**Hand-over note: disinfection misting robot**

The customer supplies and maintains cleaning machines for hospitals, schools and hotels. It wants a mobile robot that drives itself through rooms at night and sprays disinfectant mist. Contractors will run it and the customer's technicians will repair it. It expects to take 1,000 a year.

What it must do:
- Carry 16 litres of water-based disinfectant and mist up to 3 litres an hour, fine enough to leave furniture dry.
- Run 5 hours on a charge, at up to 0.6 m/s.
- Release the mist at least 1.1 m up, yet stand no taller than 1.5 m.
- Pass and turn round in a 700 mm aisle.
- Weigh no more than 50 kg dry.
- Climb 8 degree ramps when full, cross 10 mm door strips, and stop before an open stair edge.
- Work indoors at 5 to 35 °C.

Handling and safety:
- People must see from any side that it is working.
- An emergency stop to IEC 60947-5-5 must cut both travel and mist. One person must then be able to wheel the robot away.
- Nobody should have to lift 16 kg of liquid to fill or empty it. Spills must stay off the electrics.

It must use the customer's charging dock. The dock has three contacts, one above the other, at 106, 129 and 152 mm from the floor. It gives 29.4 V at 12 A between the lowest and the highest; the middle one carries a signal. A full charge may take 5 hours.

The aim is a works cost of €2,600, with tooling written off over five years.

We have our own sheet metal, machining and assembly shops. Regular suppliers do plastics and rubber moulding, castings, forgings, extrusions, springs, circuit boards and coatings.

**Design reasoning**

**What the ramp, the aisle and the night ask for**

Full, the robot weighs 50 + 16 = 66 kg. On 8 degrees it needs 66 × 9.81 × sin 8° = 90 N, plus about 13 N of rolling drag (2%). With 140 mm wheels that is 103 × 0.07 / 2 = 3.6 N m a wheel.

Misting takes 5.5 A × 25.9 V = 142 W and the electronics 36 W. Driving and holding the brakes off take about 22 W. That makes 200 W, or 1,000 Wh a night.

**Main choices**

| Question | Chosen | Rejected, and why |
|---|---|---|
| Mist | Ultrasonic discs at 1.7 MHz: droplets near 3 µm | Pump and spray nozzles: coarser drops wet the furniture |
| Drive | Two wheels on the middle line, four casters | Wheels 160 mm further back: the nose sweeps 2 × (260 + 160) = 840 mm, too wide for the aisle |
| Wheel mounting | Sprung | Rigid: at a ramp's foot the wheels would hang 11 mm clear |
| Liquid | Tank above a shallow basin | Discs in the tank's floor: the depth over them would run from about 250 mm to nothing |
| Frame | Flat plates on posts | Welded frame: needs a fixture, and machining after welding to line up the guides |

The body is round and 520 mm wide over the bumper. With the key and its ring at the rear it turns within about 590 mm.

**Keeping the drive wheels on the floor**

The caster contacts lie 138 mm ahead of the wheels and 182 behind. At the foot of the ramp the wheels must drop 138 × 182 / 320 × tan 8° = 11 mm, so each has 12 mm of travel both ways.

Each wheel's carrier slides on two hardened 12 mm guides in ball bushings. Two springs of 54 N press it down. With 77 N of unsprung weight, the tyres keep 4 × 54 + 77 = 293 N.

More preload would unload the casters. They carry about 186 N when the robot is empty, which resists 186 × 0.138 = 26 N m of nodding. I estimate 23 N m in a stop on the brakes.

| Item | Needs | Has |
|---|---|---|
| Hub motor, direct drive | 3.6 N m at 82 rpm | 5 N m rated, 10 peak |
| Spring-applied brake | 90 × 0.07 / 2 = 3.2 N m | 4 N m |
| Guides, half the full robot on one wheel at peak torque | 324 N × 47 mm and 143 N × 117 mm, over two: below 67 MPa | hardened shafting, whose core yields above 300 MPa |
| Tyre grip on the ramp | friction of 103 / 293 = 0.35 | depends on the floor |

Bought hub motors bring motor, bearings, encoder and brake in one unit, with no gearbox. That serves the cost aim.

**One scanner, one open slot**

The 5 mm bottom plate carries wheels, casters and battery. A 4 mm deck above it carries a 270 degree lidar, which looks out through a 32 mm slot round the body. A second 4 mm deck carries the fogger. The front posts stand 140 degrees off straight ahead and reach in to 137. The view ends at 135, so nothing in the slot blocks it. Three cameras, a bumper switch and two drop sensors that watch the floor ahead complete the view.

**From tank to mist**

The tank holds about 17 litres to the brim. It is filled in place, after the mast is twisted off by its collar, through 45 degrees, and the lid lifted.

A float valve keeps the liquid in the basin about 30 mm deep, above four discs. The float is 38 × 80 mm on an 8 to 1 lever, so each further millimetre adds 3,040 × 9.81 × 10⁻⁶ × 8 = 0.24 N of closing force. The weir stands 16 mm above that level, which gives 3.8 N. The full tank's head pushes with only about 0.2 N.

A 12 W blower draws an estimated 22 m³/h through the rear grille and past the oscillators' heat sink, then over the liquid. Fog rises through the tank's chimney and a 72 mm pipe to four nozzles.

The basin doubles as a drip tray, 28 mm longer and 40 mm wider than the tank. Spills run down a pipe through the chassis to the floor. A tap behind the grille empties the tank through a hose.

**Materials and processes at 1,000 a year**

| Pieces | Material | Process, and what it asks |
|---|---|---|
| Bottom plate, decks | S235 | Laser cut, tapped, powder coated |
| Trays, brackets | DC01 2 mm; S235 4 mm where the big covers screw on | Laser, brake; inner radius equals thickness |
| Posts | 11SMnPb30 hexagon | Faced and tapped |
| Wheel carriers | 6061-T6 | Milled; all fits cut in one set-up |
| Shells, shoulder, housing, fogger base, small covers | ABS | Injection moulded; drafted, mostly 3 to 3.5 mm walls on the large ones |
| Tank, basin, float | PP, for the disinfectant | Injection moulded, 2.5 mm walls |
| Pipe; nozzles and air duct | PVC; ABS | Sawn from extrusion |
| Hatch, slot liner; panel, diffusers | ABS; acrylic | Laser cut; hatch and diffusers bent hot |
| Bumper | EPDM | Compression moulded |
| Valve stem, disc clamp, float bracket | 316 | Turned or laser cut; the bracket is also bent |

A shell mould at an assumed €40,000 adds €8 to each of 5,000 robots. Thermoformed shells would save most of that, but their deep screw wells would have to be glued in. Nozzles and duct share one extruded profile, so neither needs a mould.

**Power, stop and cables**

The dock's 29.4 V fits seven lithium-ion cells in series. I take a bought 25.9 V, 49 Ah pack of 7 × 14 cells. At 3.5 Ah each they weigh 98 × 0.05 = 4.9 kg, and the pack about 7 kg; cells of 2.5 Ah would take the robot past 50 kg.

The stop button drops the relays for drives and fogger, and the brakes close. The key's third position lifts the brakes straight from the battery, so the robot can be pushed.

Cables climb to the fogger through one riser behind the lidar. Motor leads have a slack loop for the suspension, and covers with wiring part at plugs. Two light rings show that the robot is working.

**Building and repairing it**

Posts, guides and casters go onto the bottom plate, then drives, battery, electronics tray and sensor deck. The top deck, band and shoulder follow. The fogger is built and leak-tested aside, plugged in and lowered on; four screws through the shoulder lock it. Shells, tank, lid and mast come last.

To change the battery, a technician removes the rear shell and two clamps and slides the pack out.

**Check against the brief**

| Target | Verdict |
|---|---|
| 16 litres | Met on the level; on the full ramp the liquid reaches the lid's seal, whose tightness is to be tested |
| 3 litres an hour, dry mist | To be tested; 0.75 litres an hour is much to ask of each disc. If they give less, more discs, with converter and battery to suit, have to be worked out |
| 5 hours | To be tested: 49 × 25.9 / 200 = 6.3 h with a new pack, and 5.1 h once a fifth is lost. That takes at least 1,000 / (0.8 × 25.9) = 48 Ah; a 40 Ah pack would miss once it had lost 4% |
| 0.6 m/s | Met: motor speed 82 rpm, and its ratings of 150 W and 5 N m allow 150 / 5 = 30 rad/s, or 286 rpm |
| Mist above 1.1 m, height under 1.5 m | Met: 1.24 m and 1.275 m |
| 700 mm aisle | Met: about 590 mm turning |
| 50 kg dry | Estimated 48.7 kg; to be weighed |
| 8 degree ramp | Torque and brakes met; grip on damp floors to be tested, worst at the foot, where the springs relax |
| 10 mm strip | To be tested rolling; missed from a standstill, so the controller then backs the robot off, by up to 0.5 m, for a run-up whose length is to be tested |
| Stair edge | Forward to be tested: on the level, braking takes 93 mm of the 113 seen ahead, before reaction time; downhill it takes more. Missed at a slant: an edge at 45 degrees leaves the nearer caster 113 − (116 − 86) = 83 mm, so the drop sensors must look further out or ahead. Stairs are fenced off in the map. Nothing watches the floor behind, so the controller backs the robot only over its own last 0.5 m of track, or as far out of the dock, which must stand clear of stairs. If one wheel slips by 2%, or 10 mm, the robot strays 500 × 10 / 380 / 2 = 7 mm, on tyres 45 mm wide; this is to be tested. Ramps are marked in the map too, and down them the controller holds the speed to 0.2 m/s. There the brakes' 2 × 4 / 0.07 = 114 N, even without rolling drag, give (114 − 90) / 66 = 0.36 m/s² and stop it in 55 mm once they bite; their delay is to be tested |
| 5 to 35 °C | Heat sink estimated 26 K warmer, so 61 °C against a 75 °C cut-out; to be tested |
| Seen working from any side | Met: the light rings run all round, at 78 and 320 mm |
| Stop, then wheel away | Met on the level while the battery has charge to lift the brakes; missed on a ramp, where the pusher holds up to 90 N and the robot rolls off if he lets go. Lifting the brakes must also take a button held at the housing's top, so that they close then. It needs two wires, and the fogger's signal plug has one pin free: a larger plug, and the lead's way up past the tank, have to be worked out. IEC 60947-5-5 isn't shown: the stop switch's order must name it |
| Filling, emptying, spills | Filling and emptying met; spills are led past the electrics to the floor, to be proved by a leak test |
| Dock, 5 hours | Contacts met in height, with strips at 106, 129 and 152 mm. The customer must still say which outer one is positive, and whether the middle one's signal can drive the charging relay's coil. Charging takes 49 / (12 − 1.4) = 4.6 h before the current tapers, so time to be tested |
| €2,600 | Not costed; bought hub motors, flat plates and sawn profiles serve it. Pieces, assembly and moulds are to be priced before release |

Three more weak spots: about 35 N at the housing's top rocks the empty robot, the lidar can miss glass, and nothing looks out for people close behind, where the lidar is blind and there is no bumper. So the controller backs the robot at no more than 0.1 m/s, after a warning from the speaker, and stops it if the wheels lag. How hard the robot then presses on a leg is to be tested. Glass must be marked in the map, or an ultrasonic sensor added at the front. At the nozzles 48.7 × 9.81 × 0.138 / 1.24 = 53 N topples it on the level. On the ramp, with its centre of mass an estimated 0.21 m up, 53 × (cos 8° − 0.21 / 0.138 × sin 8°) = 41 N does; at the housing's top it takes 41 × 1.24 / 0.74 = 69 N.

So the mast's pipe isn't glued into its collar. It stands on ribs there, 14 mm deep in foam tape, and a push tilts it out: its diagonal of √(72² + 14²) = 73.3 mm passes the 74.5 mm bore. I estimate that the tape presses with 60 kPa on 2,700 mm². At a friction of 0.5 that grips with 81 N × 0.036 m = 2.9 N m, or 2.9 / 0.49 = 6 N at the nozzles. A stop on the brakes asks for less than 1 N m, as the mast weighs about half a kilo. The collar stays and holds the lid. The push is to be tested with new and with old tape, and so is whether jolts at door strips work the pipe loose: nothing would stop the mist, which would then leave at 0.76 m. So the collar needs a switch that cuts the mist when the pipe is out.

The model that follows doesn't have the brake button, the collar's switch or the drop sensors' wider view yet. That holds up its release, as do the tests of run-up, reversing, downhill stop and mast.

design.py (build123d, millimetres) builds the pieces and their assembly, and ends with product, the parts list, where each made piece names the folder of its shop programs. Its other words: bodies: what moves as one, the first standing still; joins: how the copies of a body hold; joints: a tree, each at 0 in the pose drawn; holds_by: the pair that keeps a setting, or hand, or load; stops: copies that meet at the end of a range; followers: pushed along until they touch; rolls: how it runs on the floor; springs: their two ends; order: each copy with the way it comes from, and how far; show: about six seconds of the product at work; along: threaded on before the wire is fixed; carries: the load of its use; yearly: how many are made in a year; spec: the ratings, loads, sizes and flows of such a product; drives: what moves each axis; tools: tool points with their payload; harnesses: wires and cables with their ends, holds and runs, cut to length. Part 1 of 4:

FILE: design.py
"""Misting disinfection robot: a round two-wheel chassis that carries a 16 litre ultrasonic fogger.

X points forward, Y left, Z up. Shells and large mouldings have their origin on the floor, under the pipe.
"""

import functools
import math

from build123d import *


def tan(degrees):
    return math.tan(math.radians(degrees))


def polar(r, degrees):
    return r * math.cos(math.radians(degrees)), r * math.sin(math.radians(degrees))


def corners(x, y, centre=(0, 0)):
    return [(centre[0] + i * x, centre[1] + j * y) for j in SIDES for i in SIDES]


WALL = 3
THIN_WALL = 2.5
DRAFT = 1
SHUT_OFF = 4  # the lean of an edge along which the mould's halves meet
CLEAR = {3: 3.4, 4: 4.5, 5: 5.5, 6: 6.6}  # ISO 273 medium
PITCH = {3: 0.5, 4: 0.7, 5: 0.8, 6: 1, 8: 1.25, 10: 1.5}
SIDES = (1, -1)

# Lower shells
BASE_R = 250
SKIRT_Z, LIP_Z, LIP_R = 30, 226, 222
SLOT_Z, BAND_Z = 238, 270
SEAM_GAP, GATE_ARC = 0.2, 2
LOW_RING_Z, TOP_RING_Z = 78, 320
RING_H, RING_DEPTH, RING_BRIDGE = 10, 4.5, 4
DIFFUSER_T, RING_START, RING_ARC = 2, 0.05, 179.3
REAR_ARC = RING_ARC - 90  # the lower ring parts where the shells do
LED_LEAD_Y, LED_LEAD_D, TOP_LEAD_Z = 12, 7, TOP_RING_Z - 1.5
WELL_X, WELL_Y, WELL_Z, WELL_D = 109, 213, (113, 198), 10
SKIRT_WELLS, SKIRT_WELL_Z = ((228, 70), (172, 165)), 52
LAP_X, LAP_Z, LAP_T = -6, 43, 3.1
CAMERA_Z, CAMERA_ANGLES, BEZEL_D, CAMERA_D, CAMERA_R = 194, (0, 90, 270), 46, 38, 216
STRIP_Z, STRIP_W, STRIP_H, STRIP_T = (106, 129, 152), 112, 17, 1.5
HATCH_Z, HATCH_H, HATCH_ARC, HATCH_T, HATCH_LEDGE = 140.5, 95, 56, 2, 15
HATCH_SCREW_ANGLE, HATCH_SCREW_RISE = 26.2, 39
BUMPER_Z, BUMPER_H, BUMPER_OUT, BUMPER_ARC = 37, 14, 10, 178
BUMPER_WALL, RIBBON_T, RIBBON_GAP = 1.2, 4, 0.5

# Band and shoulder
SHOULDER_Z, SEAM_Z = 325, 424
FLANGE_R, BAND_SCREW_R, BAND_SCREW_ANGLES = 228, 235, (65, 115, 245, 295)
# Height, how far the corners have gone from round to square, and the reach to front, flank and rear
SHOULDER_ROWS = [(SHOULDER_Z, 0, 250, 250, 250), (340, 0.12, 242, 242, 246), (365, 0.4, 221, 220, 233),
                 (390, 0.67, 198, 196, 213), (SEAM_Z, 1, 170, 170, 170)]
SHOULDER_CORNER = (169.5, 157)
SCOOP_Z, SCOOP_FLOOR_W, SCOOP_TOP_W, SCOOP_BLEND = 389, 222, 262, 10
SCOOP_ROWS = [(-160, 0, 0), (-185, 1, 8), (-210, 5, 24), (-235, 18, 50)]  # x, how far the floor has fallen, and the sides spread
OVAL_X, OVAL_Z, OVAL_W, OVAL_H = 134, 374, 18, 9
TAB_Y, TAB_T = 170.5, 2
RIB_R, RIB_T, RIB_ANGLES, TENON_W = 237, 1.8, (12, 90, 168, 192, 270, 348), 4.5
STOP_AT, STOP_TILT, STOP_FLARE, STOP_RING_D, STOP_BLEND = (-224, 0, 357), 22, 34, 46, 3
KEY_Z = 294

# Fogger housing, lid and mast
TOP_Z, HOUSING_Z = 738, 326
HOUSING_X, HOUSING_Y = 164, 164  # half sizes at the shoulder's seam
HOUSING_WALL, HOUSING_DRAFT, CROWN_R, EDGE_CHAMFER = 3.5, 0.8, 36, 11
MOUTH_REAR, MOUTH_FRONT, MOUTH_Y, MOUTH_R, MOUTH_DEPTH = -132, 130, 140, 22, 16
GRIP_Z, GRIP_COVE = 678, 12
GRILLE_Z, GRILLE_W, GRILLE_H = 451, 158, 108
LOUVRE_W, LOUVRE_H, LOUVRE_PITCH, LOUVRE_BANK, LOUVRES = 44, 3.2, 6.2, 51, 15
POCKET_LIP, POCKET_TOP, POCKET_DEPTH = 38, 50, 11  # the grille's finger pocket
VENT_Y, VENT_Z, VENT_D = -103, 400, 7
PANEL_Z, PANEL_W, PANEL_H, PANEL_T, KNOB_D = 480, 126, 86, 2, 38
WINDOW_Z, WINDOW_W, WINDOW_H = 623, 14, 124
LID_LIP_Z, LID_RIB_PITCH, LID_FIELD = 719, 14, (246, 264)
COLLAR_W, COLLAR_R, COLLAR_H, COLLAR_LIP = 104, 32, 23, 3
PIPE_D, PIPE_WALL, PIPE_L, PIPE_Z, COLLAR_FLOOR_Z = 72, 2, 454, 750, 734
HUB_D, HUB_Z, HUB_H, HEAD_TURN = 100, 1199, 51, -6
NOZZLE_W, NOZZLE_H, NOZZLE_WALL, NOZZLE_L, NOZZLE_RISE = 46, 33, 1.5, 114, 16
NOZZLE_ROOT_Z, NOZZLE_SEAT, SOCKET_END = 12, 60, 78  # on the hub's axis, and along the nozzle's
NOZZLE_ANGLES = (0, 90, 180, 270)
PORT_Z, PORT_H, TAPE_T, TAPE_W, TAPE_SETBACK = 24.2, 30, 2, 12, 1
LID_SEAL_T, LID_SEAL_W, LID_SEAL_GAP = 5, 9, 3.6
SQUEEZED = 0.65  # of a foam seal's free thickness
TAPE_SEAT_R, COLLAR_SOCKET_R = PIPE_D / 2 + SQUEEZED * TAPE_T, 39.5
CHIMNEY_TOP, SPIGOT_R, LUGS, LUG_ARC, LUG_T = COLLAR_FLOOR_Z - WALL - 0.5, 27.6, 4, 36, 3  # the mast's bayonet
BAYONET_TURN, LUG_Z, DETENT_H = 180 / LUGS, CHIMNEY_TOP - LUG_T, 0.3

# Frame
PLATE_Z, PLATE_T, PLATE_R = 66, 5, 241.5
FLOOR_Z = PLATE_Z + PLATE_T
DECK_T, TOP_DECK_R = 4, 241
SHRINK_ROOM = 2  # slots that point at the middle centre a moulding on the top deck, however it has shrunk
LIDAR_DECK_Z, TOP_DECK_Z = SLOT_Z - DECK_T, SHOULDER_Z - WALL - DECK_T
POST_AF, POSTS = 14, corners(75, 95, (-40, 0))
LINER_Z, LINER_T, LINER_R = 271, 2, 246
LINER_SPACERS = corners(195, 70) + [(0, s * 207) for s in SIDES]  # two at each end and one at each flank
RISER_AT, RISER_D, RISER_BORE = (-155, 95), 32, 26
DOWNPIPE_AT, DOWNPIPE_D, DOWNPIPE_WALL, DOWNPIPE_Z = (-99, -117), 25, 1.5, PLATE_Z - 12  # in the lidar's blind sector
BRACKET_T, SHEET_T, CLINCH_HOLE = 4, 2, 5.4
SHELL_BRACKET_Y, SHELL_FOOT, SHELL_FOOT_HOLES = 199, 28, [(-20, 8), (-20, -8)]
SKIRT_FOOT, SKIRT_FOOT_HOLE = 28, -20
CAMERA_FOOT_HOLES, CAMERA_HOLES = [(-18, 12), (-18, -12)], [(14, 0), (-14, 0)]
SHOULDER_FOOT_HOLES = [(15, y) for y in (-70, 0, 70)]
LIDAR_X, LIDAR_Z, LIDAR_W, LIDAR_HOLES, LIDAR_FOOT_HOLES = 150, 197, 60, corners(20, 20), corners(18, 54)

# Wheels and suspension
WHEEL_R, WHEEL_W, WHEEL_Y, RIM_R = 70, 45, 190, 56
AXLE_D, AXLE_FLATS, AXLE_L = 17, 14, 65
HUB_BEARINGS = (-21, 9)
GUIDE_X, GUIDE_Y, GUIDE_D, GUIDE_PLAIN, GUIDE_THREAD = 45, 143, 12, 130, 10
PILOT_D, PILOT_L, PILOT_PLAY, PILOT_WASHER_T = 8, 4, 0.02, 2
GUIDES = corners(GUIDE_X, GUIDE_Y)
TRAVEL, BUFFER_T, BUFFER_BORE = 12, 6, GUIDE_D - 0.5
BUSH_D, BUSH_L, BUSH_SPAN, CIRCLIP_D, CIRCLIP_T = 21, 57, 43.4, 20, 1.2  # LM12LUU; its span is between the circlips
BUSH_Z, WASHER_T = FLOOR_Z + BUFFER_T + TRAVEL, 2.5
CARRIER_L, CARRIER_W, CARRIER_H, CARRIER_STEM = 120, 36, BUSH_SPAN - 0.1, 48
CARRIER_Z = BUSH_Z + (BUSH_L + BUSH_SPAN) / 2 - CARRIER_H
CLAMP_GAP, CAP_T, CAP_HOLES = 0.5, 6, corners(16.5, 9)
SPRING_Z = BUSH_Z + BUSH_L + WASHER_T
# 54 N each as fitted. The empty robot leaves 186 N on its casters, which bears 26 N m against the brakes' 23
SPRING_D, SPRING_WIRE, SPRING_COILS, SPRING_L, SPRING_FREE = 24, 2, 8, 60, 88
BUMP_D, BUMP_L = 18, SPRING_L - TRAVEL
CASTERS, CASTER_HOLES, CASTER_R, CASTER_TRAIL = corners(160, 116), corners(19, 19), 25, 22

# Battery and electronics
BATTERY, MAT = (290, 150, 70), (280, 30, 2)  # one layer of upright 18650 cells, on two rubber strips
PAD_L, PAD_W, PAD_T, PAD_R, PAD_GAP, SIDE_PAD_X = 56, 18, 6, 2, 4, 90  # the sponge takes up 1.5 either way in the pack's size
CLEAT_Z = FLOOR_Z + SHEET_T
BATTERY_Z = CLEAT_Z + MAT[2]
CLEAT_X, CLEAT_Y, CLEAT_W, CLEAT_LIP = 163, 52, 20, 28
# A drop sensor looks under the skirt at the floor, 113 ahead of each front caster
DROP_X, DROP_Y, DROP_Z, DROP_TILT, DROP_SIZE, DROP_PITCH = 209, 86, 50, 40, (22, 8, 13), 15
DROP_FOOT_HOLES, DROP_LEAD_X, DROP_LEAD_D = [(12, 5), (12, -5)], 193, 11
TRAY_Z, TRAY_POST_AF, TRAY_POSTS = 155, 10, [(105, 100), (105, -100), (-205, 88), (-205, -88)]
TRAY_TOP = TRAY_Z + SHEET_T
BOARD_Z, BOARD_T, BOARD_EDGE = TRAY_Z + 10, 1.6, 5
POWER_AT, POWER_SIZE, FUSE_POST = (-165, 0), (110, 160), (-25, 4.5)
DOCK_SOCKET, DOCK_PEG, DOCK_PEG_D = (-16.7, -69.5), (8.47, 8.18), 1.8  # Molex Mega-Fit 2x2: its first pin, and its peg from there
CONTROL_AT, CONTROL_SIZE = (62, -40), (100, 70)
COMPUTER_AT, COMPUTER_SIZE = (62, 38), (100, 72)
DRIVER_AT, DRIVER_SIZE, DRIVER_HOLES = (-52, 0), (97, 150, 31), corners(36, 70)
ROUTER_AT, ROUTER_HOLES = (193, 0), [(0, 34), (0, -34)]
SPEAKER_AT, SPEAKER_HOLES = (112, 142), corners(18, 18)
FUSE_AT, FUSE_HOLES = (-160, -116), [(14, 0), (-14, 0)]
NOTCH_AT = (226, -48)
LANE_Y, MOTOR_TIE, CORNER_TIE = 82, (-28, 104), (82, 109)
TRAY_TIES = [(x, s * LANE_Y) for s in SIDES for x in (-95, 5, 85)] + [(x, s * y) for s in SIDES for x, y in (MOTOR_TIE, CORNER_TIE)]

# Inside the fogger
FOGGER_Z, FOGGER_RIM, FOGGER_EDGE_R, GATE_PAD = TOP_DECK_Z + DECK_T, 22, 4, 16
FOGGER_FLOOR = FOGGER_Z + WALL
BOSS_Z = FOGGER_FLOOR + 8
DOWEL_D, DOWELS = 10, [(x, s * y) for s in SIDES for x, y in ((-135, 135), (0, 140), (135, 135))]
PILLARS = corners(95, 143)
HOUSING_SCREW_Y, HOUSING_SCREW_Z = 110, 336
INLET_X, POWER_INLET_Y, SIGNAL_INLET_Y = -125, -35, -65
INLET_LAND = 1.6  # panel thickness for Mini-Fit and Micro-Fit ears
INLET_Z = FOGGER_FLOOR + 5  # on plinths, above whatever runs to the floor's drain
MIST_AT, MIST_SIZE = (70, 0), (130, 170)
MIST_PROPS = [(61, 48), (61, 14), (61, -24), (8, -38), (8, -2), (8, 36)]
MIST_SINKS = [(-42, y) for y in (-57, -19, 19, 57)]
THERMOSTAT_AT = (MIST_SINKS[0][0], 0)
SINK_HOLES = [*MIST_SINKS, THERMOSTAT_AT]
TRANSISTOR_LEGS, LEG_PITCH, LEG_HOLE = 16.7, 2.54, 1.1  # TO-220, from the tab's hole to the bent legs
LEGS = [(TRANSISTOR_LEGS, k * LEG_PITCH) for k in (-1, 0, 1)]
SINK_L, SINK_H, SINK_BASE = 150, 24, 3
SINK_FRONT, SINK_FINS = 13, range(-10, -53, -6)  # from the row of screws
SHROUD_Y, SHROUD_W, SHROUD_WALL, SHROUD_GAP, SHROUD_CROWN = 11.5, 63, 2, 0.3, 378
SHROUD_EARS = [(-37, SHROUD_Y + s * (SHROUD_W / 2 + 6)) for s in SIDES]
CONVERTER_AT, CONVERTER_HOLES = (-88, 92), [(44, 0), (-44, 0)]
BASIN_Z, POOL_Z = 460, 404
BASIN_L, BASIN_W, BASIN_RIM_Z = 288, 318, 468  # a drip tray, wider than the gap round the tank
DECK_L, DECK_W, ISLAND_Y, ISLAND_W = 233, 220, 124, 26  # the tank stands on these, above the tray's floor
POOL_X, POOL_L, POOL_W, GASKET_W, GASKET_T = 8, 204, 140, 6, 4
GASKET_Z = BASIN_Z - SQUEEZED * GASKET_T
DUCT_X, DUCT_Z, DUCT_L, RISER_TOP = -66, 400, 63, 468  # its mouth stays dry on an 8 degree ramp
HOOD_L, HOOD_W, HOOD_Z = 43, 92, RISER_TOP + 10
BLOWER_Y, BLOWER_Z, BLOWER_R, BLOWER_T, BLOWER_EARS = 14.5, 363, 36, 30, [(-33, 24), (39, -10)]
BLOWER_FOOT_HOLES = [(16, 25), (16, -25)]
DISCS, DISC_D, DISC_T, DISC_SEAL = corners(18, 18), 25, 6, 2
DISC_Z = POOL_Z - THIN_WALL - DISC_SEAL - DISC_T
CLAMP_W, CLAMP_HOLES = 78, [(33 * i, 33 * j) for i in (-1, 0, 1) for j in (-1, 0, 1)]
LEVEL_AT = (46, 45)
TAP_Y, TAP_Z, TAP_BORE, SUMP_L, SUMP_W, SUMP_Z = 41.5, 409, 8, 12, 27, 399
TAP_THREAD, TAP_PITCH, TAP_HOLE, TAP_SEAL, TAP_PLUG_AT = 13.16, 1.337, 13.5, 1.6, 16  # G1/4
WEIR_X, WEIR_Z, WEIR_W = 40, 450, 24  # beside the float, so above the pool on an 8 degree slope; it passes the open valve's flow
TRAP_Y, DIP_Y, DIP_Z, DIP_W, DIP_T = 86, 73.5, 414, WEIR_W + 1.5, 3  # the dip plate reaches 20 into the pool, so no fog gets to the weir
OVERFLOW_D, OVERFLOW_BORE, OVERFLOW_Z = 16, 14, FOGGER_Z - 5
LAMP_AT, LAMP_Z = (100, 89), BASIN_Z - 12
TANK_FEET, FOOT_D, FOOT_Z = corners(70, 93), 10, BASIN_Z - 20
TANK_SCREW_AT, SCREW_SEAL_T, SCREW_SEAL_GAP = (-116, 0), 1.5, 1.25
VALVE_AT, VALVE_BORE, VALVE_SEAL_D, VALVE_SEAL_T, STEM_D, STEM_CHAMFER = (84, -48), 9, 13, 1.5, 3, 0.5
PIVOT_Y, PIVOT_Z, ARM_RISE, ARM_TAIL = VALVE_AT[1] - 10, 440, 5, 7
FLOAT_W, FLOAT_NEAR, FLOAT_FAR, FLOAT_LOW, FLOAT_HIGH, ARM_W = 38, 40, 120, -17, 11, 30
FLOAT_BOSS_Z, FLOAT_HOLES, FLOAT_REST_Z = 416, [(7, 0), (-7, 0)], 405.5
FLOAT_SWING = math.degrees(math.atan2(FLOAT_LOW, FLOAT_FAR) - math.asin((FLOAT_REST_Z - PIVOT_Z) / math.hypot(FLOAT_FAR, FLOAT_LOW)))
VALVE_OPEN = (VALVE_AT[1] - STEM_D / 2 + STEM_CHAMFER - PIVOT_Y - ARM_RISE * tan(FLOAT_SWING / 2)) * tan(FLOAT_SWING)
STEM_Z = PIVOT_Z + ARM_RISE
CLIP_Z, CLIP_T, VALVE_WASHER_T = STEM_Z + 3, 0.6, 1
LOW_SEAL_Z = CLIP_Z + CLIP_T + VALVE_WASHER_T
VALVE_SPRING_Z = LOW_SEAL_Z + VALVE_SEAL_T
# The float presses the lower seal onto the outlet's lip. The upper seal falls onto its seat when the tank is lifted out.
OUTLET_Z, VALVE_GUIDE_Z, VALVE_SEAT_Z, VALVE_TRAVEL = VALVE_SPRING_Z - 0.1, 457, 466, 3.5
VALVE_SPRING_D, VALVE_SPRING_WIRE, VALVE_SPRING_COILS, VALVE_SPRING_FREE = 5, 0.3, 8, 12
STRAINER_D, STRAINER_H, STRAINER_STRETCH = 26, 18, 0.6
TANK_L, TANK_W, TANK_R, TANK_DRAFT, CHIMNEY_D = 260, 278, 21.5, 0.8, 63  # 17 litres to the brim
FILTER, FILTER_RISE, FRAME_ROOT_R = (146, 92, 8), 2.5, 0.7
FILTER_NOTCH_W, FILTER_NOTCH_Y = LOUVRE_W + 2, POCKET_LIP - FILTER_RISE - 2.5


UP = (Align.CENTER, Align.CENTER, Align.MIN)
DOWN = (Align.CENTER, Align.CENTER, Align.MAX)


def facing(origin, way, across=None):
    """A plane at origin whose normal is way; its X is level."""
    level = Vector(0, 0, 1).cross(Vector(way))
    return Plane(origin, across or (level if level.length > 1e-6 else (1, 0, 0)), way)


def radial(r, degrees, z):
    return facing((*polar(r, degrees), z), (*polar(1, degrees), 0))


def outward(points):
    """A place at each point of a plan, with its X pointing away from the middle."""
    return [Pos(x, y) * Rot(0, 0, math.degrees(math.atan2(y, x))) for x, y in points]


def turned(points, arc=360, start=0):
    """A body of revolution about Z from (radius, height) corners; a third number rounds that corner."""
    with BuildPart() as body:
        with BuildSketch(Plane.XZ.rotated((0, 0, start))) as outline:
            with BuildLine():
                Polyline([p[:2] for p in points], close=True)
            make_face()
            for p in points:
                if len(p) == 3:
                    fillet(outline.vertices().sort_by_distance(p[:2])[0], p[2])
        revolve(axis=Axis.Z, revolution_arc=arc)
    return body.part


def hoop(r0, r1, z0, z1, arc=360, start=0):
    return turned([(r0, z0), (r1, z0), (r1, z1), (r0, z1)], arc, start)


def peg(d, z0, z1, draft=DRAFT, on=Plane.XY):
    """A cone of diameter d at z0 that narrows toward z1."""
    return on * turned([(0, z0), (d / 2, z0), (d / 2 - abs(z1 - z0) * tan(draft), z1), (0, z1)])


def pad(w, h, r, z0, z1, draft=DRAFT, on=Plane.XY):
    """A rounded block of w by h at z0 that narrows toward z1."""
    less = abs(z1 - z0) * tan(draft)
    with BuildPart() as body:
        for z, d in ((z0, 0), (z1, less)):
            with BuildSketch(Plane.XY.offset(z)):
                RectangleRounded(w - 2 * d, h - 2 * d, max(r - d, 0.3)) if r else Rectangle(w - 2 * d, h - 2 * d)
        loft(ruled=True)
    return on * body.part


def at(x, y, z=0):
    return Plane((x, y, z))


def level_edges(body, z):
    return body.edges().filter_by(lambda e: all(abs((e @ u).Z - z) < 0.001 for u in (0, 0.5, 1)))


# ---------------------------------------------------------------- Chassis shells

GROOVE_R = BASE_R - RING_DEPTH
SHELL_WELLS = [(WELL_X, s * WELL_Y, z) for s in SIDES for z in WELL_Z]
FRONT_WELLS = SHELL_WELLS + [(x, s * y, SKIRT_WELL_Z) for s in SIDES for x, y in SKIRT_WELLS]
HATCH_SCREWS = corners(HATCH_SCREW_ANGLE, HATCH_SCREW_RISE, (0, HATCH_Z))
TENONS = [Rot(0, 0, a) * Pos(RIB_R + TENON_W / 2, 0, SHOULDER_Z) for a in RIB_ANGLES]
STRIP_ARC = math.degrees(STRIP_W / BASE_R)
STOP_PLANE = facing(STOP_AT, (-1, 0, tan(STOP_TILT)))


def forward(y, z, x=0):
    return facing((x, y, z), (1, 0, 0))


def well_bores(wells):
    return [peg(WELL_D - 1, x + WALL, BASE_R + 5, -DRAFT, forward(y, z)) for x, y, z in wells]


def shell_half(wells):
    """Half the drum, with its light groove, its sloping lip and its screw wells."""
    low, high, inner = LOW_RING_Z - RING_H / 2, LOW_RING_Z + RING_H / 2, BASE_R - WALL
    outside = [(BASE_R, SKIRT_Z + 0.5), (BASE_R, low - 0.5), (GROOVE_R, low), (GROOVE_R, high), (BASE_R, high + 0.5),
               (BASE_R, LIP_Z, 4), (LIP_R, SLOT_Z)]
    inside = [(LIP_R, SLOT_Z - 3.2), (inner, LIP_Z - 2, 1.5), (inner, high + WALL), (GROOVE_R - WALL, high + 2.5),
              (GROOVE_R - WALL, low - 2.5), (inner, low - WALL), (inner, SKIRT_Z + 0.1), (inner + 0.5, SKIRT_Z)]
    drum = hoop(0, BASE_R - 1, SKIRT_Z, LIP_Z)
    with BuildPart() as shell:
        add(turned(outside + inside, 180, -90))
        split(bisect_by=Plane.YZ.offset(SEAM_GAP))
        add(hoop(inner + 0.5, BASE_R - 0.4, SKIRT_Z, SKIRT_Z + 1, GATE_ARC, -GATE_ARC / 2))  # pad for the gate
        add([peg(WELL_D + 3, x, x + 45, -DRAFT, forward(y, z)) & drum for x, y, z in wells])
        add(well_bores(wells), mode=Mode.SUBTRACT)
        with Locations(*[forward(y, z, x) for x, y, z in wells]):
            Cylinder(CLEAR[4] / 2, 3 * WALL, mode=Mode.SUBTRACT)
    return shell.part


def make_front_shell(drilled=True):
    recess = hoop(BASE_R - STRIP_T, BASE_R + 1, SKIRT_Z, LIP_Z, 60, -30)
    backing = hoop(BASE_R - WALL - 1, BASE_R - 2, SKIRT_Z, LIP_Z, 60, -30)
    with BuildPart() as shell:
        add(shell_half(FRONT_WELLS))
        # Seats of the charge strips
        add(pad(STRIP_W + 8, STRIP_Z[2] - STRIP_Z[0] + STRIP_H + 8, 4, BASE_R, 230, 3, forward(0, STRIP_Z[1])) & backing)
        add([pad(STRIP_W + 0.4, STRIP_H + 1, 1, BASE_R, 235, 2, forward(0, z)) & recess for z in STRIP_Z], mode=Mode.SUBTRACT)
        with BuildSketch(Plane.YZ.offset(230)):
            with Locations((0, CAMERA_Z)):
                Circle(BEZEL_D / 2 + 0.4)
            with Locations(*[(0, z) for z in STRIP_Z]):
                Circle(CLEAR[4] / 2)
            with Locations((0, BUMPER_Z)):  # the bumper switch's lead
                Circle(2.5)
            with Locations((-LED_LEAD_Y, LOW_RING_Z)):  # the light strip's lead
                Circle(LED_LEAD_D / 2)
        extrude(amount=25, mode=Mode.SUBTRACT)
        # Tongues that lap behind the rear shell
        for s in SIDES:
            add(pad(LAP_T, 14, 0, SEAM_GAP, LAP_X - 6, 1.4, forward(s * (BASE_R - WALL - LAP_T / 2), LAP_Z)))
            add(pad(LAP_T + 1, 14, 0, SEAM_GAP, 54, -0.6, forward(s * (BASE_R - WALL - LAP_T / 2 + 0.5), LAP_Z)) & hoop(0, BASE_R - 1, SKIRT_Z, LIP_Z))
        with BuildSketch(Plane.XZ):
            with Locations((0, CAMERA_Z)):
                Circle(BEZEL_D / 2 + 0.4)
            if drilled:
                with Locations((LAP_X, LAP_Z)):  # for M3 heat-set inserts
                    Circle(2)
        extrude(amount=BASE_R + 1, both=True, mode=Mode.SUBTRACT)
    return shell.part


def hatch_notch():
    """The finger notch above the hatch."""
    return forward(0, HATCH_Z + HATCH_H / 2 - 6, BASE_R - HATCH_T - 0.3) * turned([(0, 0), (11, 0), (16, 3), (0, 3)])


def make_rear_shell(drilled=True):
    seat_r = BASE_R - HATCH_T
    width = 2 * polar(BASE_R, HATCH_ARC / 2)[1]
    on = forward(0, HATCH_Z)
    with BuildPart() as shell:
        add(shell_half(SHELL_WELLS))
        add(pad(RING_BRIDGE, RING_H + 2, 0, GROOVE_R - 1, BASE_R - 0.05, DRAFT, forward(0, LOW_RING_Z)))
        # Ledge, recess and opening of the hatch
        add(pad(width + 8, HATCH_H + 8, 9, BASE_R, 205, DRAFT, on) & hoop(seat_r - 4, BASE_R - 1, SKIRT_Z, LIP_Z, 80, -40))
        add(pad(width + 1.8, HATCH_H + 1.8, 6, BASE_R + 1, 205, DRAFT, on) & hoop(seat_r, BASE_R + 1, SKIRT_Z, LIP_Z, 80, -40),
            mode=Mode.SUBTRACT)
        add(pad(width - 2 * HATCH_LEDGE, HATCH_H - 2 * HATCH_LEDGE, 8, BASE_R + 1, 205, -DRAFT, on), mode=Mode.SUBTRACT)
        add(hatch_notch(), mode=Mode.SUBTRACT)
        with Locations(*[forward(s * LED_LEAD_Y, LOW_RING_Z, GROOVE_R) for s in SIDES]):
            Cylinder(LED_LEAD_D / 2, 10, mode=Mode.SUBTRACT)
        with BuildSketch(Plane.XZ):
            with Locations((0, CAMERA_Z)):
                Circle(BEZEL_D / 2 + 0.4)
            if drilled:
                with Locations((-LAP_X, LAP_Z)):
                    Circle(CLEAR[3] / 2)
        extrude(amount=BASE_R + 1, both=True, mode=Mode.SUBTRACT)
        if drilled:
            with Locations(*[radial(seat_r, a, z) for a, z in HATCH_SCREWS]):  # for M3 heat-set inserts
                Cylinder(2, 12, mode=Mode.SUBTRACT)
    return shell.part


def make_hatch():
    with BuildPart() as hatch:
        add(hoop(BASE_R - HATCH_T, BASE_R, -HATCH_H / 2, HATCH_H / 2, HATCH_ARC, -HATCH_ARC / 2))
        fillet(hatch.edges().filter_by(lambda e: abs(e.length - HATCH_T) < 0.01), 6)
        with Locations(*[radial(BASE_R, a, z - HATCH_Z) for a, z in HATCH_SCREWS]):
            Cylinder(CLEAR[3] / 2, 8, mode=Mode.SUBTRACT)
    return hatch.part


def make_diffuser(arc=RING_ARC):
    with BuildPart() as diffuser:
        with BuildSketch(Plane.XZ):
            with Locations((BASE_R - DIFFUSER_T / 2, 0)):
                Rectangle(DIFFUSER_T, RING_H - 0.4)
        revolve(axis=Axis.Z, revolution_arc=arc)
    return diffuser.part


def make_rear_diffuser():
    return make_diffuser(REAR_ARC)


def make_charge_strip():
    with BuildPart() as strip:
        add(hoop(BASE_R - STRIP_T, BASE_R, -STRIP_H / 2, STRIP_H / 2, STRIP_ARC, -STRIP_ARC / 2))
        with Locations(radial(BASE_R, 0, 0)):  # for an M4 clinch stud
            Cylinder(2, 8, mode=Mode.SUBTRACT)
    return strip.part


def make_bumper():
    """A thin rubber arch; the rib in its crown closes the ribbon switch after 1 mm, at about 20 N."""
    half, out = BUMPER_H / 2, BASE_R + BUMPER_OUT
    crown, tip = out - BUMPER_WALL, BASE_R + RIBBON_T + RIBBON_GAP
    upper = [(out, half - 1, 4), (BASE_R, half), (BASE_R, half - 2), (crown, half - 2.3, 4 - BUMPER_WALL), (crown, 0.9), (tip, 0.7)]
    with BuildPart() as bumper:
        add(turned(upper + [(p[0], -p[1], *p[2:]) for p in reversed(upper)], BUMPER_ARC, -BUMPER_ARC / 2))
    return bumper.part


def make_bezel():
    r, bore = BEZEL_D / 2, CAMERA_D / 2
    with BuildPart() as bezel:
        add(turned([(bore + 0.5, -10), (r - 0.9, -10), (r - 0.7, -2.5), (r, -2.5), (r, 0, 1), (bore - 1, 0), (bore - 2, -2),
                    (bore, -2), (bore, -5), (bore + 0.1, -9.5)]))
    return bezel.part


def make_band(drilled=True):
    ledge = TOP_RING_Z - RING_H / 2
    section = [(BASE_R - WALL + 0.4, BAND_Z), (BASE_R + 0.4, BAND_Z), (BASE_R - 0.1, ledge), (GROOVE_R, ledge, 0.9),
               (GROOVE_R - 0.1, SHOULDER_Z), (FLANGE_R, SHOULDER_Z), (FLANGE_R, SHOULDER_Z - WALL),
               (GROOVE_R - WALL - 0.1, SHOULDER_Z - WALL, WALL / 2), (GROOVE_R - WALL, ledge - WALL, 2.5),
               (BASE_R - WALL - 0.1, ledge - WALL, WALL / 2)]
    with BuildPart() as band:
        add(turned(section))
        add(pad(RING_DEPTH + 0.8, RING_BRIDGE, 0, ledge, SHOULDER_Z, DRAFT, at(0.6 + RING_DEPTH / 2 - BASE_R, 0)))  # parts the light ring at the rear
        with BuildSketch(Plane.XY.offset(SHOULDER_Z)):
            with Locations(*outward(BAND_SCREWS)):
                SlotCenterToCenter(SHRINK_ROOM, CLEAR[4])
        extrude(amount=-WALL, mode=Mode.SUBTRACT)
        with Locations(*TENONS):  # these hold the shoulder's rim against a knock
            add(pad(TENON_W + 0.8, 8, 0, 0, -1.5 * WALL, -DRAFT), mode=Mode.SUBTRACT)
        if drilled:
            with Locations(forward(0, KEY_Z, -BASE_R)):  # 19 mm panel switch
                Cylinder(19.2 / 2, 12, mode=Mode.SUBTRACT)
            with Locations(*[forward(s * LED_LEAD_Y, TOP_LEAD_Z, -GROOVE_R) for s in SIDES]):
                Cylinder(2.5, 10, mode=Mode.SUBTRACT)
    return band.part


@functools.cache
def shoulder_body(inset=0):
    """Round at the light ring, and square with cut corners at the seam."""
    round_corner = polar(BASE_R, 42)
    with BuildPart() as body:
        for z, blend, front, flank, rear in SHOULDER_ROWS:
            a, b = (p + (q - p) * blend for p, q in zip(round_corner, SHOULDER_CORNER))
            a, b = a - inset * (0.75 + 0.25 * blend), b - inset * (0.67 - 0.25 * blend)
            less = inset * (1 if z == SHOULDER_Z else 1.28)
            bevel = (a + b) / 2 + 0.25 - 0.1 * blend
            with BuildSketch(Plane.XY.offset(z)):
                with BuildLine():
                    for turn, reach in zip((0, 90, 180, 270), (front, flank, rear, flank)):
                        middle = max(reach - less, a + 0.4)
                        spots = [Vector(p).rotate(Axis.Z, turn) for p in ((a, -b), (middle, 0), (a, b), (bevel, bevel), (b, a))]
                        ThreePointArc(*spots[:3])
                        ThreePointArc(*spots[2:])
                make_face()
        loft()
    return body.part


def scoop(grow=0):
    """The hollow in the shoulder that clears the grille; its floor falls toward the rear."""
    flare = (SCOOP_TOP_W - SCOOP_FLOOR_W) / 2 / (SEAM_Z - SCOOP_Z)
    with BuildPart() as body:
        for x, fall, wider in SCOOP_ROWS:
            floor, half = SCOOP_Z - fall - grow, SCOOP_FLOOR_W / 2 + 0.7 * grow + wider
            with BuildSketch(Plane.YZ.offset(x)) as outline:
                Polygon((-half, floor), (half, floor), (half + 70 * flare, floor + 70), (-half - 70 * flare, floor + 70), align=None)
                fillet(outline.vertices().group_by(Axis.Y)[0], 20 + grow)
        loft()
    return body.part


@functools.cache
def scooped_shoulder(inset=0):
    with BuildPart() as body:
        add(shoulder_body(inset))
        add(scoop(inset), mode=Mode.SUBTRACT)
        rear = body.faces().sort_by_distance((-BASE_R, 0, SHOULDER_ROWS[1][0]))[0]
        fillet([e for e in rear.edges() if SHOULDER_Z + 1 < (e @ 0.5).Z < SEAM_Z - 1 and abs((e @ 0.5).Y) < MOUTH_Y], SCOOP_BLEND - inset)
    return body.part


def stop_dish(grow=0):
    r = STOP_RING_D / 2 + 1.5 + 0.1 * grow
    wide = r + (30 + grow) * tan(STOP_FLARE)
    with BuildPart() as dish:
        add(turned([(0, -grow), (r, -grow), (wide, 30), (0, 30)], start=270))
        if grow:  # its back is filled up to the wall above, so that the core draws
            rise = (0, *polar(1, STOP_TILT - 2))
            edge = math.degrees(math.asin(tan(STOP_FLARE) * tan(STOP_TILT)))
            near, far = Vector(*polar(r + 0.3, edge), 0.5 - grow), Vector(*polar(wide + 0.3, edge), 30)
            widest = Face(Wire.make_polygon([near, far, (-far.X, far.Y, far.Z), (-near.X, near.Y, near.Z)]))
            seat = Face(Wire.make_circle(r - 0.1, Plane.XY.offset(-grow)))
            add([Solid.extrude(face, Vector(rise) * 35) for face in (widest, seat)])
    return STOP_PLANE * dish.part


def housing_half(z, half=HOUSING_X):
    return half - (z - SEAM_Z) * tan(HOUSING_DRAFT)


def shoulder_mouth():
    """The opening that the fogger is lowered through."""
    with BuildPart() as body:
        with BuildSketch(Plane.XY.offset(SEAM_Z)) as outline:
            Rectangle(2 * housing_half(HOUSING_Z) + 1, 2 * housing_half(HOUSING_Z, HOUSING_Y) + 1)
            chamfer(outline.vertices(), EDGE_CHAMFER)
        with BuildSketch(Plane.XY.offset(SCOOP_Z - 10)):
            add(outline.sketch_local)
            offset(amount=0.6, kind=Kind.INTERSECTION)
        loft(ruled=True)
    return body.part


def oval_pin(x, side):
    """The access oval, and the slotted screw hole in the tab behind it."""
    on = facing((x, 0, OVAL_Z), (0, side, 0))
    with BuildPart() as body:
        add(pad(OVAL_W - 0.4, OVAL_H - 0.4, OVAL_H / 2 - 0.3, TAB_Y + TAB_T, BASE_R + 60, -DRAFT, on))
        add(pad(7, CLEAR[4], 2.2, TAB_Y - 0.5, TAB_Y + TAB_T, -DRAFT, on))
    return body.part


def make_shoulder(drilled=True):
    with BuildPart() as outer:
        add(scooped_shoulder())
        add(stop_dish(), mode=Mode.SUBTRACT)
        fillet(outer.edges(Select.NEW), STOP_BLEND)
    with BuildPart() as room:
        add(scooped_shoulder(WALL))
        add(stop_dish(WALL), mode=Mode.SUBTRACT)
        # Screw tabs behind the ovals
        add([pad(16, TAB_T - 0.2, 0, OVAL_Z - 8, SEAM_Z, -0.55, at(x, y)) for x, y in corners(OVAL_X, TAB_Y + TAB_T / 2)], mode=Mode.SUBTRACT)
        # Ribs that stand on the band
        add([Rot(0, 0, a) * pad(20, RIB_T, 0, SHOULDER_Z - 1, OVAL_Z - 8, -0.55, at(RIB_R + 9.5, 0)) for a in RIB_ANGLES], mode=Mode.SUBTRACT)
    with BuildPart() as shoulder:
        add(outer.part)
        add([room.part, shoulder_mouth()], mode=Mode.SUBTRACT)
        add([oval_pin(x, s) for x, s in corners(OVAL_X, 1)], mode=Mode.SUBTRACT)
        with Locations(*TENONS):
            add(pad(TENON_W, RIB_T - 0.1, 0, 0, 0.2 - WALL, 5))
        if drilled:
            with Locations(STOP_PLANE):  # IEC 60947-5-1 hole for a 22 mm button
                Cylinder(22.3 / 2, 10, mode=Mode.SUBTRACT)
    return shoulder.part


# ---------------------------------------------------------------- Fogger housing, lid and mast

def on_housing(side, y, z):
    """A plane on the housing's front (1) or rear (-1) face."""
    return facing((side * housing_half(z), y, z), (side, 0, tan(HOUSING_DRAFT)))


GRILLE_PLANE, VENT_PLANE = on_housing(-1, 0, GRILLE_Z), on_housing(-1, VENT_Y, VENT_Z)
PANEL_PLANE, WINDOW_PLANE = on_housing(1, 0, PANEL_Z), on_housing(1, 0, WINDOW_Z)
HOUSING_SCREWS = [on_housing(s, y, HOUSING_SCREW_Z) for s, y in corners(1, HOUSING_SCREW_Y)]
# The shoulder's screws reach on into the housing's flanks, and so lock the fogger down
LOCK_HOLES = [facing((x, s * housing_half(OVAL_Z, HOUSING_Y), OVAL_Z), (0, s, 0)) for x, s in corners(OVAL_X, 1)]
LOCK_HOLE_D = 6
MOUTH_X, MOUTH_L = (MOUTH_FRONT + MOUTH_REAR) / 2, MOUTH_FRONT - MOUTH_REAR


@functools.cache
def housing_body(inset=0, bottom=HOUSING_Z):
    """A tapered box with a rounded crown in side view, and a bevel round each flank."""
    top = TOP_Z - inset
    with BuildPart() as body:
        for plane, half, mode in ((Plane.XZ, HOUSING_X, Mode.ADD), (Plane.YZ, HOUSING_Y, Mode.INTERSECT)):
            high = top if mode == Mode.ADD else top + 5
            low_half, high_half = housing_half(bottom, half) - inset, housing_half(high, half) - inset
            with BuildSketch(plane) as outline:
                Polygon((-low_half, bottom), (low_half, bottom), (high_half, high), (-high_half, high), align=None)
                if mode == Mode.ADD:
                    fillet(outline.vertices().group_by(Axis.Y)[-1], CROWN_R - inset)
            extrude(amount=200, both=True, mode=mode)
        flanks = [body.faces().sort_by(Axis.Y)[k] for k in (0, -1)]
        chamfer([e for f in flanks for e in f.edges() if e.center().Z > bottom + 1], EDGE_CHAMFER - 0.6 * inset)
        fillet([e for e in body.edges() if e.center().Z > bottom + 1 and abs((e % 0.5).Y) < 0.1], 8 - inset)
    return body.part


def mouth(grow=0, floor=TOP_Z - MOUTH_DEPTH):
    """The opening that takes tank and lid."""
    return pad(MOUTH_L + 2 * grow, 2 * (MOUTH_Y + grow), MOUTH_R + grow, TOP_Z + 2, floor, 0.6, at(MOUTH_X, 0))


def grip(grow=0):
    """The recess under the lid's rear lip."""
    half, floor = MOUTH_Y + grow + 0.2, GRIP_Z - grow
    less = (TOP_Z + 2 - floor) * tan(0.6)
    with BuildPart() as body:
        with BuildSketch(Plane.YZ.offset(-180)) as outline:
            Polygon((less - half, floor), (half - less, floor), (half, TOP_Z + 2), (-half, TOP_Z + 2), align=None)
            fillet(outline.vertices().group_by(Axis.Y)[0], 10 + grow)
        extrude(amount=180 + MOUTH_REAR + MOUTH_R + 2)
        split(bisect_by=facing((MOUTH_REAR + MOUTH_R + 1, 0, TOP_Z), (-1, 0, tan(SHUT_OFF))))
        with BuildSketch(Plane.XZ):  # the ledge sweeps up toward the tank
            centre = (MOUTH_REAR - THIN_WALL - GRIP_COVE, GRIP_Z + GRIP_COVE)
            with Locations((centre[0], floor + GRIP_COVE - 1)):
                Rectangle(3 * MOUTH_R, GRIP_COVE, align=(Align.MIN, Align.MAX))
            holes([centre], 2 * (GRIP_COVE + grow) + 0.1)
        extrude(amount=half + 1, both=True, mode=Mode.SUBTRACT)
    return body.part


def housing_openings(side, reach=1):
    """What is cut through the front (1) or rear (-1) wall."""
    if side > 0:
        return [pad(PANEL_W + 0.6, PANEL_H + 0.6, 5.3, -1, reach, -DRAFT, PANEL_PLANE), peg(7.4, -HOUSING_WALL - 0.5, reach, -DRAFT, PANEL_PLANE),
                pad(WINDOW_W + 0.2, WINDOW_H + 0.2, WINDOW_W / 2, -HOUSING_WALL - 0.5, reach, -DRAFT, WINDOW_PLANE)]
    return [pad(GRILLE_W, GRILLE_H, 5, -1.5, reach, -DRAFT, GRILLE_PLANE), pad(GRILLE_W - 6, GRILLE_H - 4, 3, -HOUSING_WALL - 0.5, reach, -DRAFT, GRILLE_PLANE),
            peg(VENT_D, -HOUSING_WALL - 0.5, reach, -DRAFT, VENT_PLANE)]


def make_housing(drilled=True):
    with BuildPart() as room:
        add(housing_body(HOUSING_WALL, HOUSING_Z - 1))
        add([mouth(THIN_WALL), grip(THIN_WALL)], mode=Mode.SUBTRACT)
    with BuildPart() as housing:
        add(housing_body())
        add([room.part, mouth(0, GRIP_Z - 10), grip()], mode=Mode.SUBTRACT)
        add(housing_openings(1) + housing_openings(-1), mode=Mode.SUBTRACT)
        if drilled:
            with Locations(*HOUSING_SCREWS):  # ISO 10642 M3
                CounterSinkHole(CLEAR[3] / 2, 6.8 / 2, 6, 90)
            with Locations(*LOCK_HOLES):
                Cylinder(LOCK_HOLE_D / 2, 3 * HOUSING_WALL, mode=Mode.SUBTRACT)
    return housing.part


def lid_blank(inset, reach=MOUTH_Y):
    """The housing's crown, carried on across the lid."""
    rear = -housing_half(TOP_Z - CROWN_R)
    with BuildPart() as body:
        with BuildSketch(Plane.XZ) as outline:
            with Locations((rear + inset, TOP_Z - inset)):
                Rectangle(340, 80, align=(Align.MIN, Align.MAX))
            fillet(outline.vertices().sort_by_distance((rear, TOP_Z))[0], CROWN_R - inset)
        extrude(amount=reach, both=True)
    return body.part


def lid_plan(inset):
    with BuildPart() as body:
        for z, less in ((LID_LIP_Z, inset), (TOP_Z + 1, inset + 0.3)):
            with BuildSketch(Plane.XY.offset(z)) as outline:
                with Locations((MOUTH_FRONT - less, 0)):
                    Rectangle(320, 2 * (MOUTH_Y - less), align=(Align.MAX, Align.CENTER))
                fillet(outline.vertices().group_by(Axis.X)[-1], MOUTH_R - less)
        loft(ruled=True)
    return body.part


def tank_seat():
    return pad(TANK_L + 3, TANK_W + 3, TANK_R, TOP_Z - 2 * WALL, TOP_Z - WALL, DRAFT, at(MOUTH_X, 0))


def lid_skirt(grow, z0, z1, draft=TANK_DRAFT):
    inset = THIN_WALL + LID_SEAL_GAP - grow
    return pad(TANK_L - 2 * inset, TANK_W - 2 * inset, TANK_R - inset, z0, z1, draft, at(MOUTH_X, 0))


def make_lid():
    with BuildSketch(Plane.XY.offset(TOP_Z)) as ribs:
        with Locations(Rot(0, 0, 45)):
            with GridLocations(0, LID_RIB_PITCH, 1, 24):
                Rectangle(400, 1.6)
        RectangleRounded(LID_FIELD[0] - 1, LID_FIELD[1] - 1, 16, mode=Mode.INTERSECT)
        RectangleRounded(COLLAR_W - 8, COLLAR_W - 8, COLLAR_R, mode=Mode.SUBTRACT)
        with BuildSketch():
            RectangleRounded(*LID_FIELD, 16)
            RectangleRounded(LID_FIELD[0] - 3.2, LID_FIELD[1] - 3.2, 14.4, mode=Mode.SUBTRACT)
    with BuildPart() as lid:
        add(lid_blank(0))
        add(lid_plan(0.6), mode=Mode.INTERSECT)
        add(lid_blank(WALL), mode=Mode.SUBTRACT)
        # A flat seat for the tank's rim, and the skirt that carries the seal
        add(tank_seat(), mode=Mode.SUBTRACT)
        span = (TOP_Z - 2, TOP_Z - WALL - LID_SEAL_W - 2)
        add(lid_skirt(0, *span) - lid_skirt(-2, *span, -DRAFT))
        extrude(ribs.sketch, amount=-0.5, mode=Mode.SUBTRACT)
        with Locations((0, 0, TOP_Z)):
            Hole(COLLAR_SOCKET_R + 0.75, 5)
    return lid.part


def collar_cone(inset=0):
    with BuildPart() as body:
        with BuildSketch():
            RectangleRounded(COLLAR_W - 2 * inset, COLLAR_W - 2 * inset, COLLAR_R - inset)
        with BuildSketch(Plane.XY.offset(3)):
            RectangleRounded(COLLAR_W - 2 * inset - 0.15, COLLAR_W - 2 * inset - 0.15, COLLAR_R - inset)
        with BuildSketch(Plane.XY.offset(COLLAR_H)):
            top = PIPE_D + 9 - 2 * inset
            RectangleRounded(top, top, top / 2 - 1)
        loft(ruled=True)
    return body.part


def sector(r0, r1, top, bottom, arc, start):
    """Part of a ring, which narrows downward on all sides."""
    with BuildPart() as body:
        extrude(hoop(r0, r1, top, top + 1, arc, start).faces().sort_by(Axis.Z)[0], amount=top - bottom, taper=DRAFT)
    return body.part


def lug_windows():
    """Openings in the socket's floor, through which the mould forms the lugs."""
    arc = (BAYONET_TURN + LUG_ARC) / 2 + 1.5
    return [sector(SPIGOT_R - 0.4, CHIMNEY_D / 2, COLLAR_FLOOR_Z - TOP_Z, LUG_Z - TOP_Z, arc, (2 * k - 0.5) * BAYONET_TURN - 1) for k in range(LUGS)]

def make_collar():
    """A skirt round the pipe's socket. Its spigot twists under the lugs of the tank's chimney, and so holds mast and lid down."""
    seat, top = COLLAR_FLOOR_Z - TOP_Z, COLLAR_H + COLLAR_LIP
    lug, bore = LUG_Z - TOP_Z, SPIGOT_R - THIN_WALL
    socket = [(TAPE_SEAT_R + 0.5, top), (TAPE_SEAT_R + 0.1, top - 0.8), (TAPE_SEAT_R - 0.2, seat), (bore, seat), (bore - 0.2, lug - LUG_T), (SPIGOT_R - 0.15, lug - LUG_T),
              (SPIGOT_R, seat - WALL), (COLLAR_SOCKET_R, seat - WALL), (COLLAR_SOCKET_R + 0.3, COLLAR_H), (COLLAR_SOCKET_R + 0.2, top, 0.8)]
    with BuildPart() as collar:
        add(collar_cone())
        add(collar_cone(THIN_WALL) & hoop(0, COLLAR_W, 0, COLLAR_H - 5), mode=Mode.SUBTRACT)
        Cylinder(COLLAR_SOCKET_R - 0.5, 2 * COLLAR_H, mode=Mode.SUBTRACT)
        add(turned(socket))
        # The pipe stands on ribs, so shallow in its foam tape that a push tilts it out before the robot topples
        with PolarLocations(TAPE_SEAT_R - 2, 2 * LUGS):
            add(pad(5, 1.5, 0, seat - 1, PIPE_Z - TOP_Z, 0.55))
        # Each lug has a stop at one end and a detent at the other
        with PolarLocations(0, LUGS):
            add(sector(SPIGOT_R - 1, CHIMNEY_D / 2 - 0.35, seat - WALL, lug - LUG_T, BAYONET_TURN, -BAYONET_TURN / 2))
        add(lug_windows(), mode=Mode.SUBTRACT)
        with PolarLocations((SPIGOT_R + CHIMNEY_D / 2) / 2, LUGS, -(BAYONET_TURN + LUG_ARC) / 4):
            add(peg(2, lug, lug + DETENT_H, 60))
    return collar.part


def make_pipe():
    with BuildPart() as pipe:
        with BuildSketch():
            Circle(PIPE_D / 2)
            Circle(PIPE_D / 2 - PIPE_WALL, mode=Mode.SUBTRACT)
        extrude(amount=PIPE_L)
    return pipe.part


NOZZLE_PLANES = [facing((0, 0, NOZZLE_ROOT_Z), (*polar(1, a), tan(NOZZLE_RISE))) for a in NOZZLE_ANGLES]


def hub_room():
    r = HUB_D / 2 - THIN_WALL
    return turned([(0, -30), (r + 30 * tan(DRAFT), -30), (r - HUB_H * tan(DRAFT), HUB_H - THIN_WALL, 1), (0, HUB_H - THIN_WALL + 1)])


def hub_body():
    return turned([(0, 0), (HUB_D / 2, 0), (HUB_D / 2 - HUB_H * tan(DRAFT), HUB_H, 3), (0, HUB_H + 1)])


def hub_port(angle, reach=HUB_D / 2 + 1):
    return pad(NOZZLE_W - 0.6, PORT_H, 1.5, 38, reach, -DRAFT, radial(0, angle, PORT_Z))


def make_hub():
    with BuildPart() as hub:
        add(hub_body())
        add([hub_room(), *[hub_port(a) for a in NOZZLE_ANGLES]], mode=Mode.SUBTRACT)
    return hub.part


def nozzle_seat():
    return pad(NOZZLE_W + 0.1, NOZZLE_H + 0.1, 2, NOZZLE_SEAT, SOCKET_END + 1, -0.6)


def make_socket():
    """Sits on the hub like a saddle; two ears locate it in the port."""
    local = NOZZLE_PLANES[0].to_local_coords
    with BuildPart() as socket:
        add(pad(NOZZLE_W + 4.6, NOZZLE_H + 4.6, 3.5, SOCKET_END, 36, 0.6))
        add(local(hub_body()), mode=Mode.SUBTRACT)
        add(pad(NOZZLE_W - 0.4, PORT_H - 2.6, 0, NOZZLE_SEAT, 36, 0.6) - local(hub_room()))
        add([nozzle_seat(), pad(NOZZLE_W - 4, NOZZLE_H - 3, 1, NOZZLE_SEAT, 33, -0.6)], mode=Mode.SUBTRACT)
    return socket.part


def make_hub_floor():
    """Closes the hub from below and is pushed onto the pipe's taped end."""
    r, bore, end = HUB_D / 2, PIPE_D / 2, PIPE_Z + PIPE_L - HUB_Z
    with BuildPart() as floor:
        add(turned([(bore + TAPE_T + 0.3, -8), (bore + 6, -8), (r + 1.5, -3.5), (r + 1.6, 0), (r - THIN_WALL - 0.1, 0), (r - THIN_WALL - 0.2, 3),
                    (r - 4.6, 3), (r - 4.8, -2, 1), (bore + 5, -4.5), (TAPE_SEAT_R + 2.2, -4.5, 1), (TAPE_SEAT_R + 2, end + 2),
                    (bore - PIPE_WALL, end + 2), (bore - PIPE_WALL, end), (TAPE_SEAT_R, end, TAPE_SETBACK), (TAPE_SEAT_R + 0.15, -7)]))
    return floor.part


def box_profile(length):
    with BuildPart() as tube:
        with BuildSketch():
            RectangleRounded(NOZZLE_W, NOZZLE_H, 2.5)
            RectangleRounded(NOZZLE_W - 2 * NOZZLE_WALL, NOZZLE_H - 2 * NOZZLE_WALL, 2.5 - NOZZLE_WALL, mode=Mode.SUBTRACT)
        extrude(amount=length)
    return tube.part


def make_nozzle():
    return box_profile(NOZZLE_L)


# Top catch and two bottom hooks: where each stands, which way its barb points, its width, its root, where the barb starts, and its ramp.
# The catch sits on a springy bar, and its ramp lets go when a finger pulls at the pocket's lip.
GRILLE_HOOKS = [(0, 1, 10, POCKET_TOP + 0.7, 51.9, 0.9), (-45, -1, 4, 44.5, 51.9, 0), (45, -1, 4, 44.5, 51.9, 0)]
BARB_Y, BARB_Z = GRILLE_H / 2 - 1.2, -HOUSING_WALL - 0.1


def finger_pocket(grow=0, top=-1.5):
    """Open above and below; the upper edge leans from behind the catch's bar."""
    with BuildPart() as pocket:
        add(pad(LOUVRE_W + 2 * grow, POCKET_TOP - POCKET_LIP, 0, top, -POCKET_DEPTH - grow, DRAFT, at(0, (POCKET_TOP + POCKET_LIP) / 2)))
        split(bisect_by=facing((0, POCKET_LIP, top), (0, 1, tan(SHUT_OFF))))
        split(bisect_by=facing((0, POCKET_TOP - 0.1, -7), (0, -1, tan(SHUT_OFF))))
    return pocket.part


def filter_room():
    """Rounded at its root above and below; at the sides the louvres run up to the frame."""
    span = (-1.5, -1.5 - FILTER[2], -DRAFT, at(0, FILTER_RISE))
    with BuildPart() as room:
        add(pad(FILTER[0] - 0.4, FILTER[1] - 0.2, 0, *span))
        fillet(level_edges(room, span[0]).filter_by(Axis.X), FRAME_ROOT_R)
        add(pad(FILTER[0] - 0.4, FILTER[1] - 0.2, 1, *span), mode=Mode.INTERSECT)
    return room.part


def make_grille():
    with BuildPart() as grille:
        with BuildSketch():
            with Locations((0, 2.5)):
                RectangleRounded(GRILLE_W - 1, GRILLE_H - 6, 4.5)
        extrude(amount=-1.5)
        # The frame that holds the filter
        add(pad(FILTER[0] + 3, FILTER[1] + 3, 2.5, -1.5, -1.5 - FILTER[2], DRAFT, at(0, FILTER_RISE)))
        fillet(grille.faces().filter_by(Plane.XY).sort_by(Axis.Z)[1].inner_wires().edges(), FRAME_ROOT_R)
        add(filter_room(), mode=Mode.SUBTRACT)
        add(pad(LOUVRE_W + 1, 10, 0, -1.5, -POCKET_DEPTH, 0, at(0, POCKET_TOP)), mode=Mode.SUBTRACT)
        add(finger_pocket(1.5))
        add(finger_pocket(), mode=Mode.SUBTRACT)
        add(pad(LOUVRE_W + 12, 1.5, 0, -1.5, -7, DRAFT, at(0, POCKET_TOP + 0.55)))
        with BuildSketch():
            for bank in (-1, 0, 1):
                with Locations(*[(bank * LOUVRE_BANK, LOUVRE_PITCH * k - 41) for k in range(LOUVRES - (0 if bank else 2))]):
                    RectangleRounded(LOUVRE_W, LOUVRE_H, 1)
            with Locations((0, GRILLE_H / 2)):
                RectangleRounded(LOUVRE_W, GRILLE_H - 2 * POCKET_LIP + 1, 0.5)
        extrude(amount=-1.5, mode=Mode.SUBTRACT)
        for x, way, width, root, neck, ramp in GRILLE_HOOKS:
            barb = [(root, -1.5), (neck, -1.5), (neck, BARB_Z), (BARB_Y, BARB_Z - ramp), (BARB_Y, BARB_Z - ramp - 0.5), (root, -7)]
            with BuildSketch(Plane.YZ.offset(x)):
                with BuildLine():
                    Polyline([(way * y, z) for y, z in barb], close=True)
                make_face()
            extrude(amount=width / 2, both=True)
    return grille.part


def make_panel():
    with BuildPart() as panel:
        with BuildSketch():
            RectangleRounded(PANEL_W, PANEL_H, 5)
            Circle(7.4 / 2, mode=Mode.SUBTRACT)
        extrude(amount=PANEL_T)
    return panel.part


def make_knob():
    r = KNOB_D / 2
    with BuildPart() as knob:
        add(turned([(r - 2, 0), (r, 0), (r - 1.5, 17, 2.5), (0, 17), (0, 4), (4.6, 4), (4.8, 15), (r - 3.4, 15, 1)]))
        with BuildSketch(Plane.XY.offset(4)):  # 6 mm D-shaft
            Circle(3.08)
            with Locations((0, 3.58)):
                Rectangle(8, 4, mode=Mode.SUBTRACT)
        extrude(amount=10, taper=0.6, mode=Mode.SUBTRACT)
        add(pad(12, 1.2, 0, 4, 11), mode=Mode.SUBTRACT)  # the slit that the clip closes
        with Locations((0, 10, 17)):  # pointer
            Box(1.5, 9, 1, mode=Mode.SUBTRACT)
    return knob.part


def make_level_window():
    with BuildPart() as window:
        add(pad(WINDOW_W, WINDOW_H, WINDOW_W / 2 - 0.1, -HOUSING_WALL, 0))
        add(pad(WINDOW_W + 10, WINDOW_H + 10, WINDOW_W / 2 + 4.9, -HOUSING_WALL, -HOUSING_WALL - 1.5))  # bonding flange
        add(pad(WINDOW_W - 4, WINDOW_H - 4, WINDOW_W / 2 - 2.1, -HOUSING_WALL - 1.5, -2), mode=Mode.SUBTRACT)
    return window.part


# ---------------------------------------------------------------- Frame and suspension

def shifted(points, centre, degrees=0):
    return [tuple(Vector(centre) + Vector(p).rotate(Axis.Z, degrees))[:2] for p in points]


def board_holes(size, centre=(0, 0)):
    return corners(size[0] / 2 - BOARD_EDGE, size[1] / 2 - BOARD_EDGE, centre)


def holes(points, d):
    """Cuts round holes in the sketch that is being drawn."""
    with Locations(*points):
        Circle(d / 2, mode=Mode.SUBTRACT)


def folded(line, t, width):
    """Sheet bent along Y; line is its middle in XZ, and the inner radius is one thickness."""
    with BuildPart() as sheet:
        with BuildSketch(Plane.XZ):
            with BuildLine():
                FilletPolyline(line, radius=1.5 * t)
            trace(line_width=t)
        extrude(amount=width / 2, both=True)
    return sheet.part


def hat(half, foot, crown_z, foot_z):
    return [(-foot, foot_z), (-half, foot_z), (-half, crown_z), (half, crown_z), (half, foot_z), (foot, foot_z)]


SHELL_BRACKETS = [((x, y), 0 if x > 0 else 180) for x, y in corners(WELL_X, SHELL_BRACKET_Y)]
SKIRT_BRACKETS = [(x, s * y) for s in SIDES for x, y in SKIRT_WELLS]
SHOULDER_BRACKETS = [((0, s * TAB_Y), s * 90) for s in SIDES]
SHELL_FOOT_SCREWS = [p for centre, turn in SHELL_BRACKETS for p in shifted(SHELL_FOOT_HOLES, centre, turn)]
SKIRT_FOOT_SCREWS = shifted(SKIRT_BRACKETS, (SKIRT_FOOT_HOLE, 0))
SHOULDER_FOOT_SCREWS = [p for centre, turn in SHOULDER_BRACKETS for p in shifted(SHOULDER_FOOT_HOLES, centre, turn)]
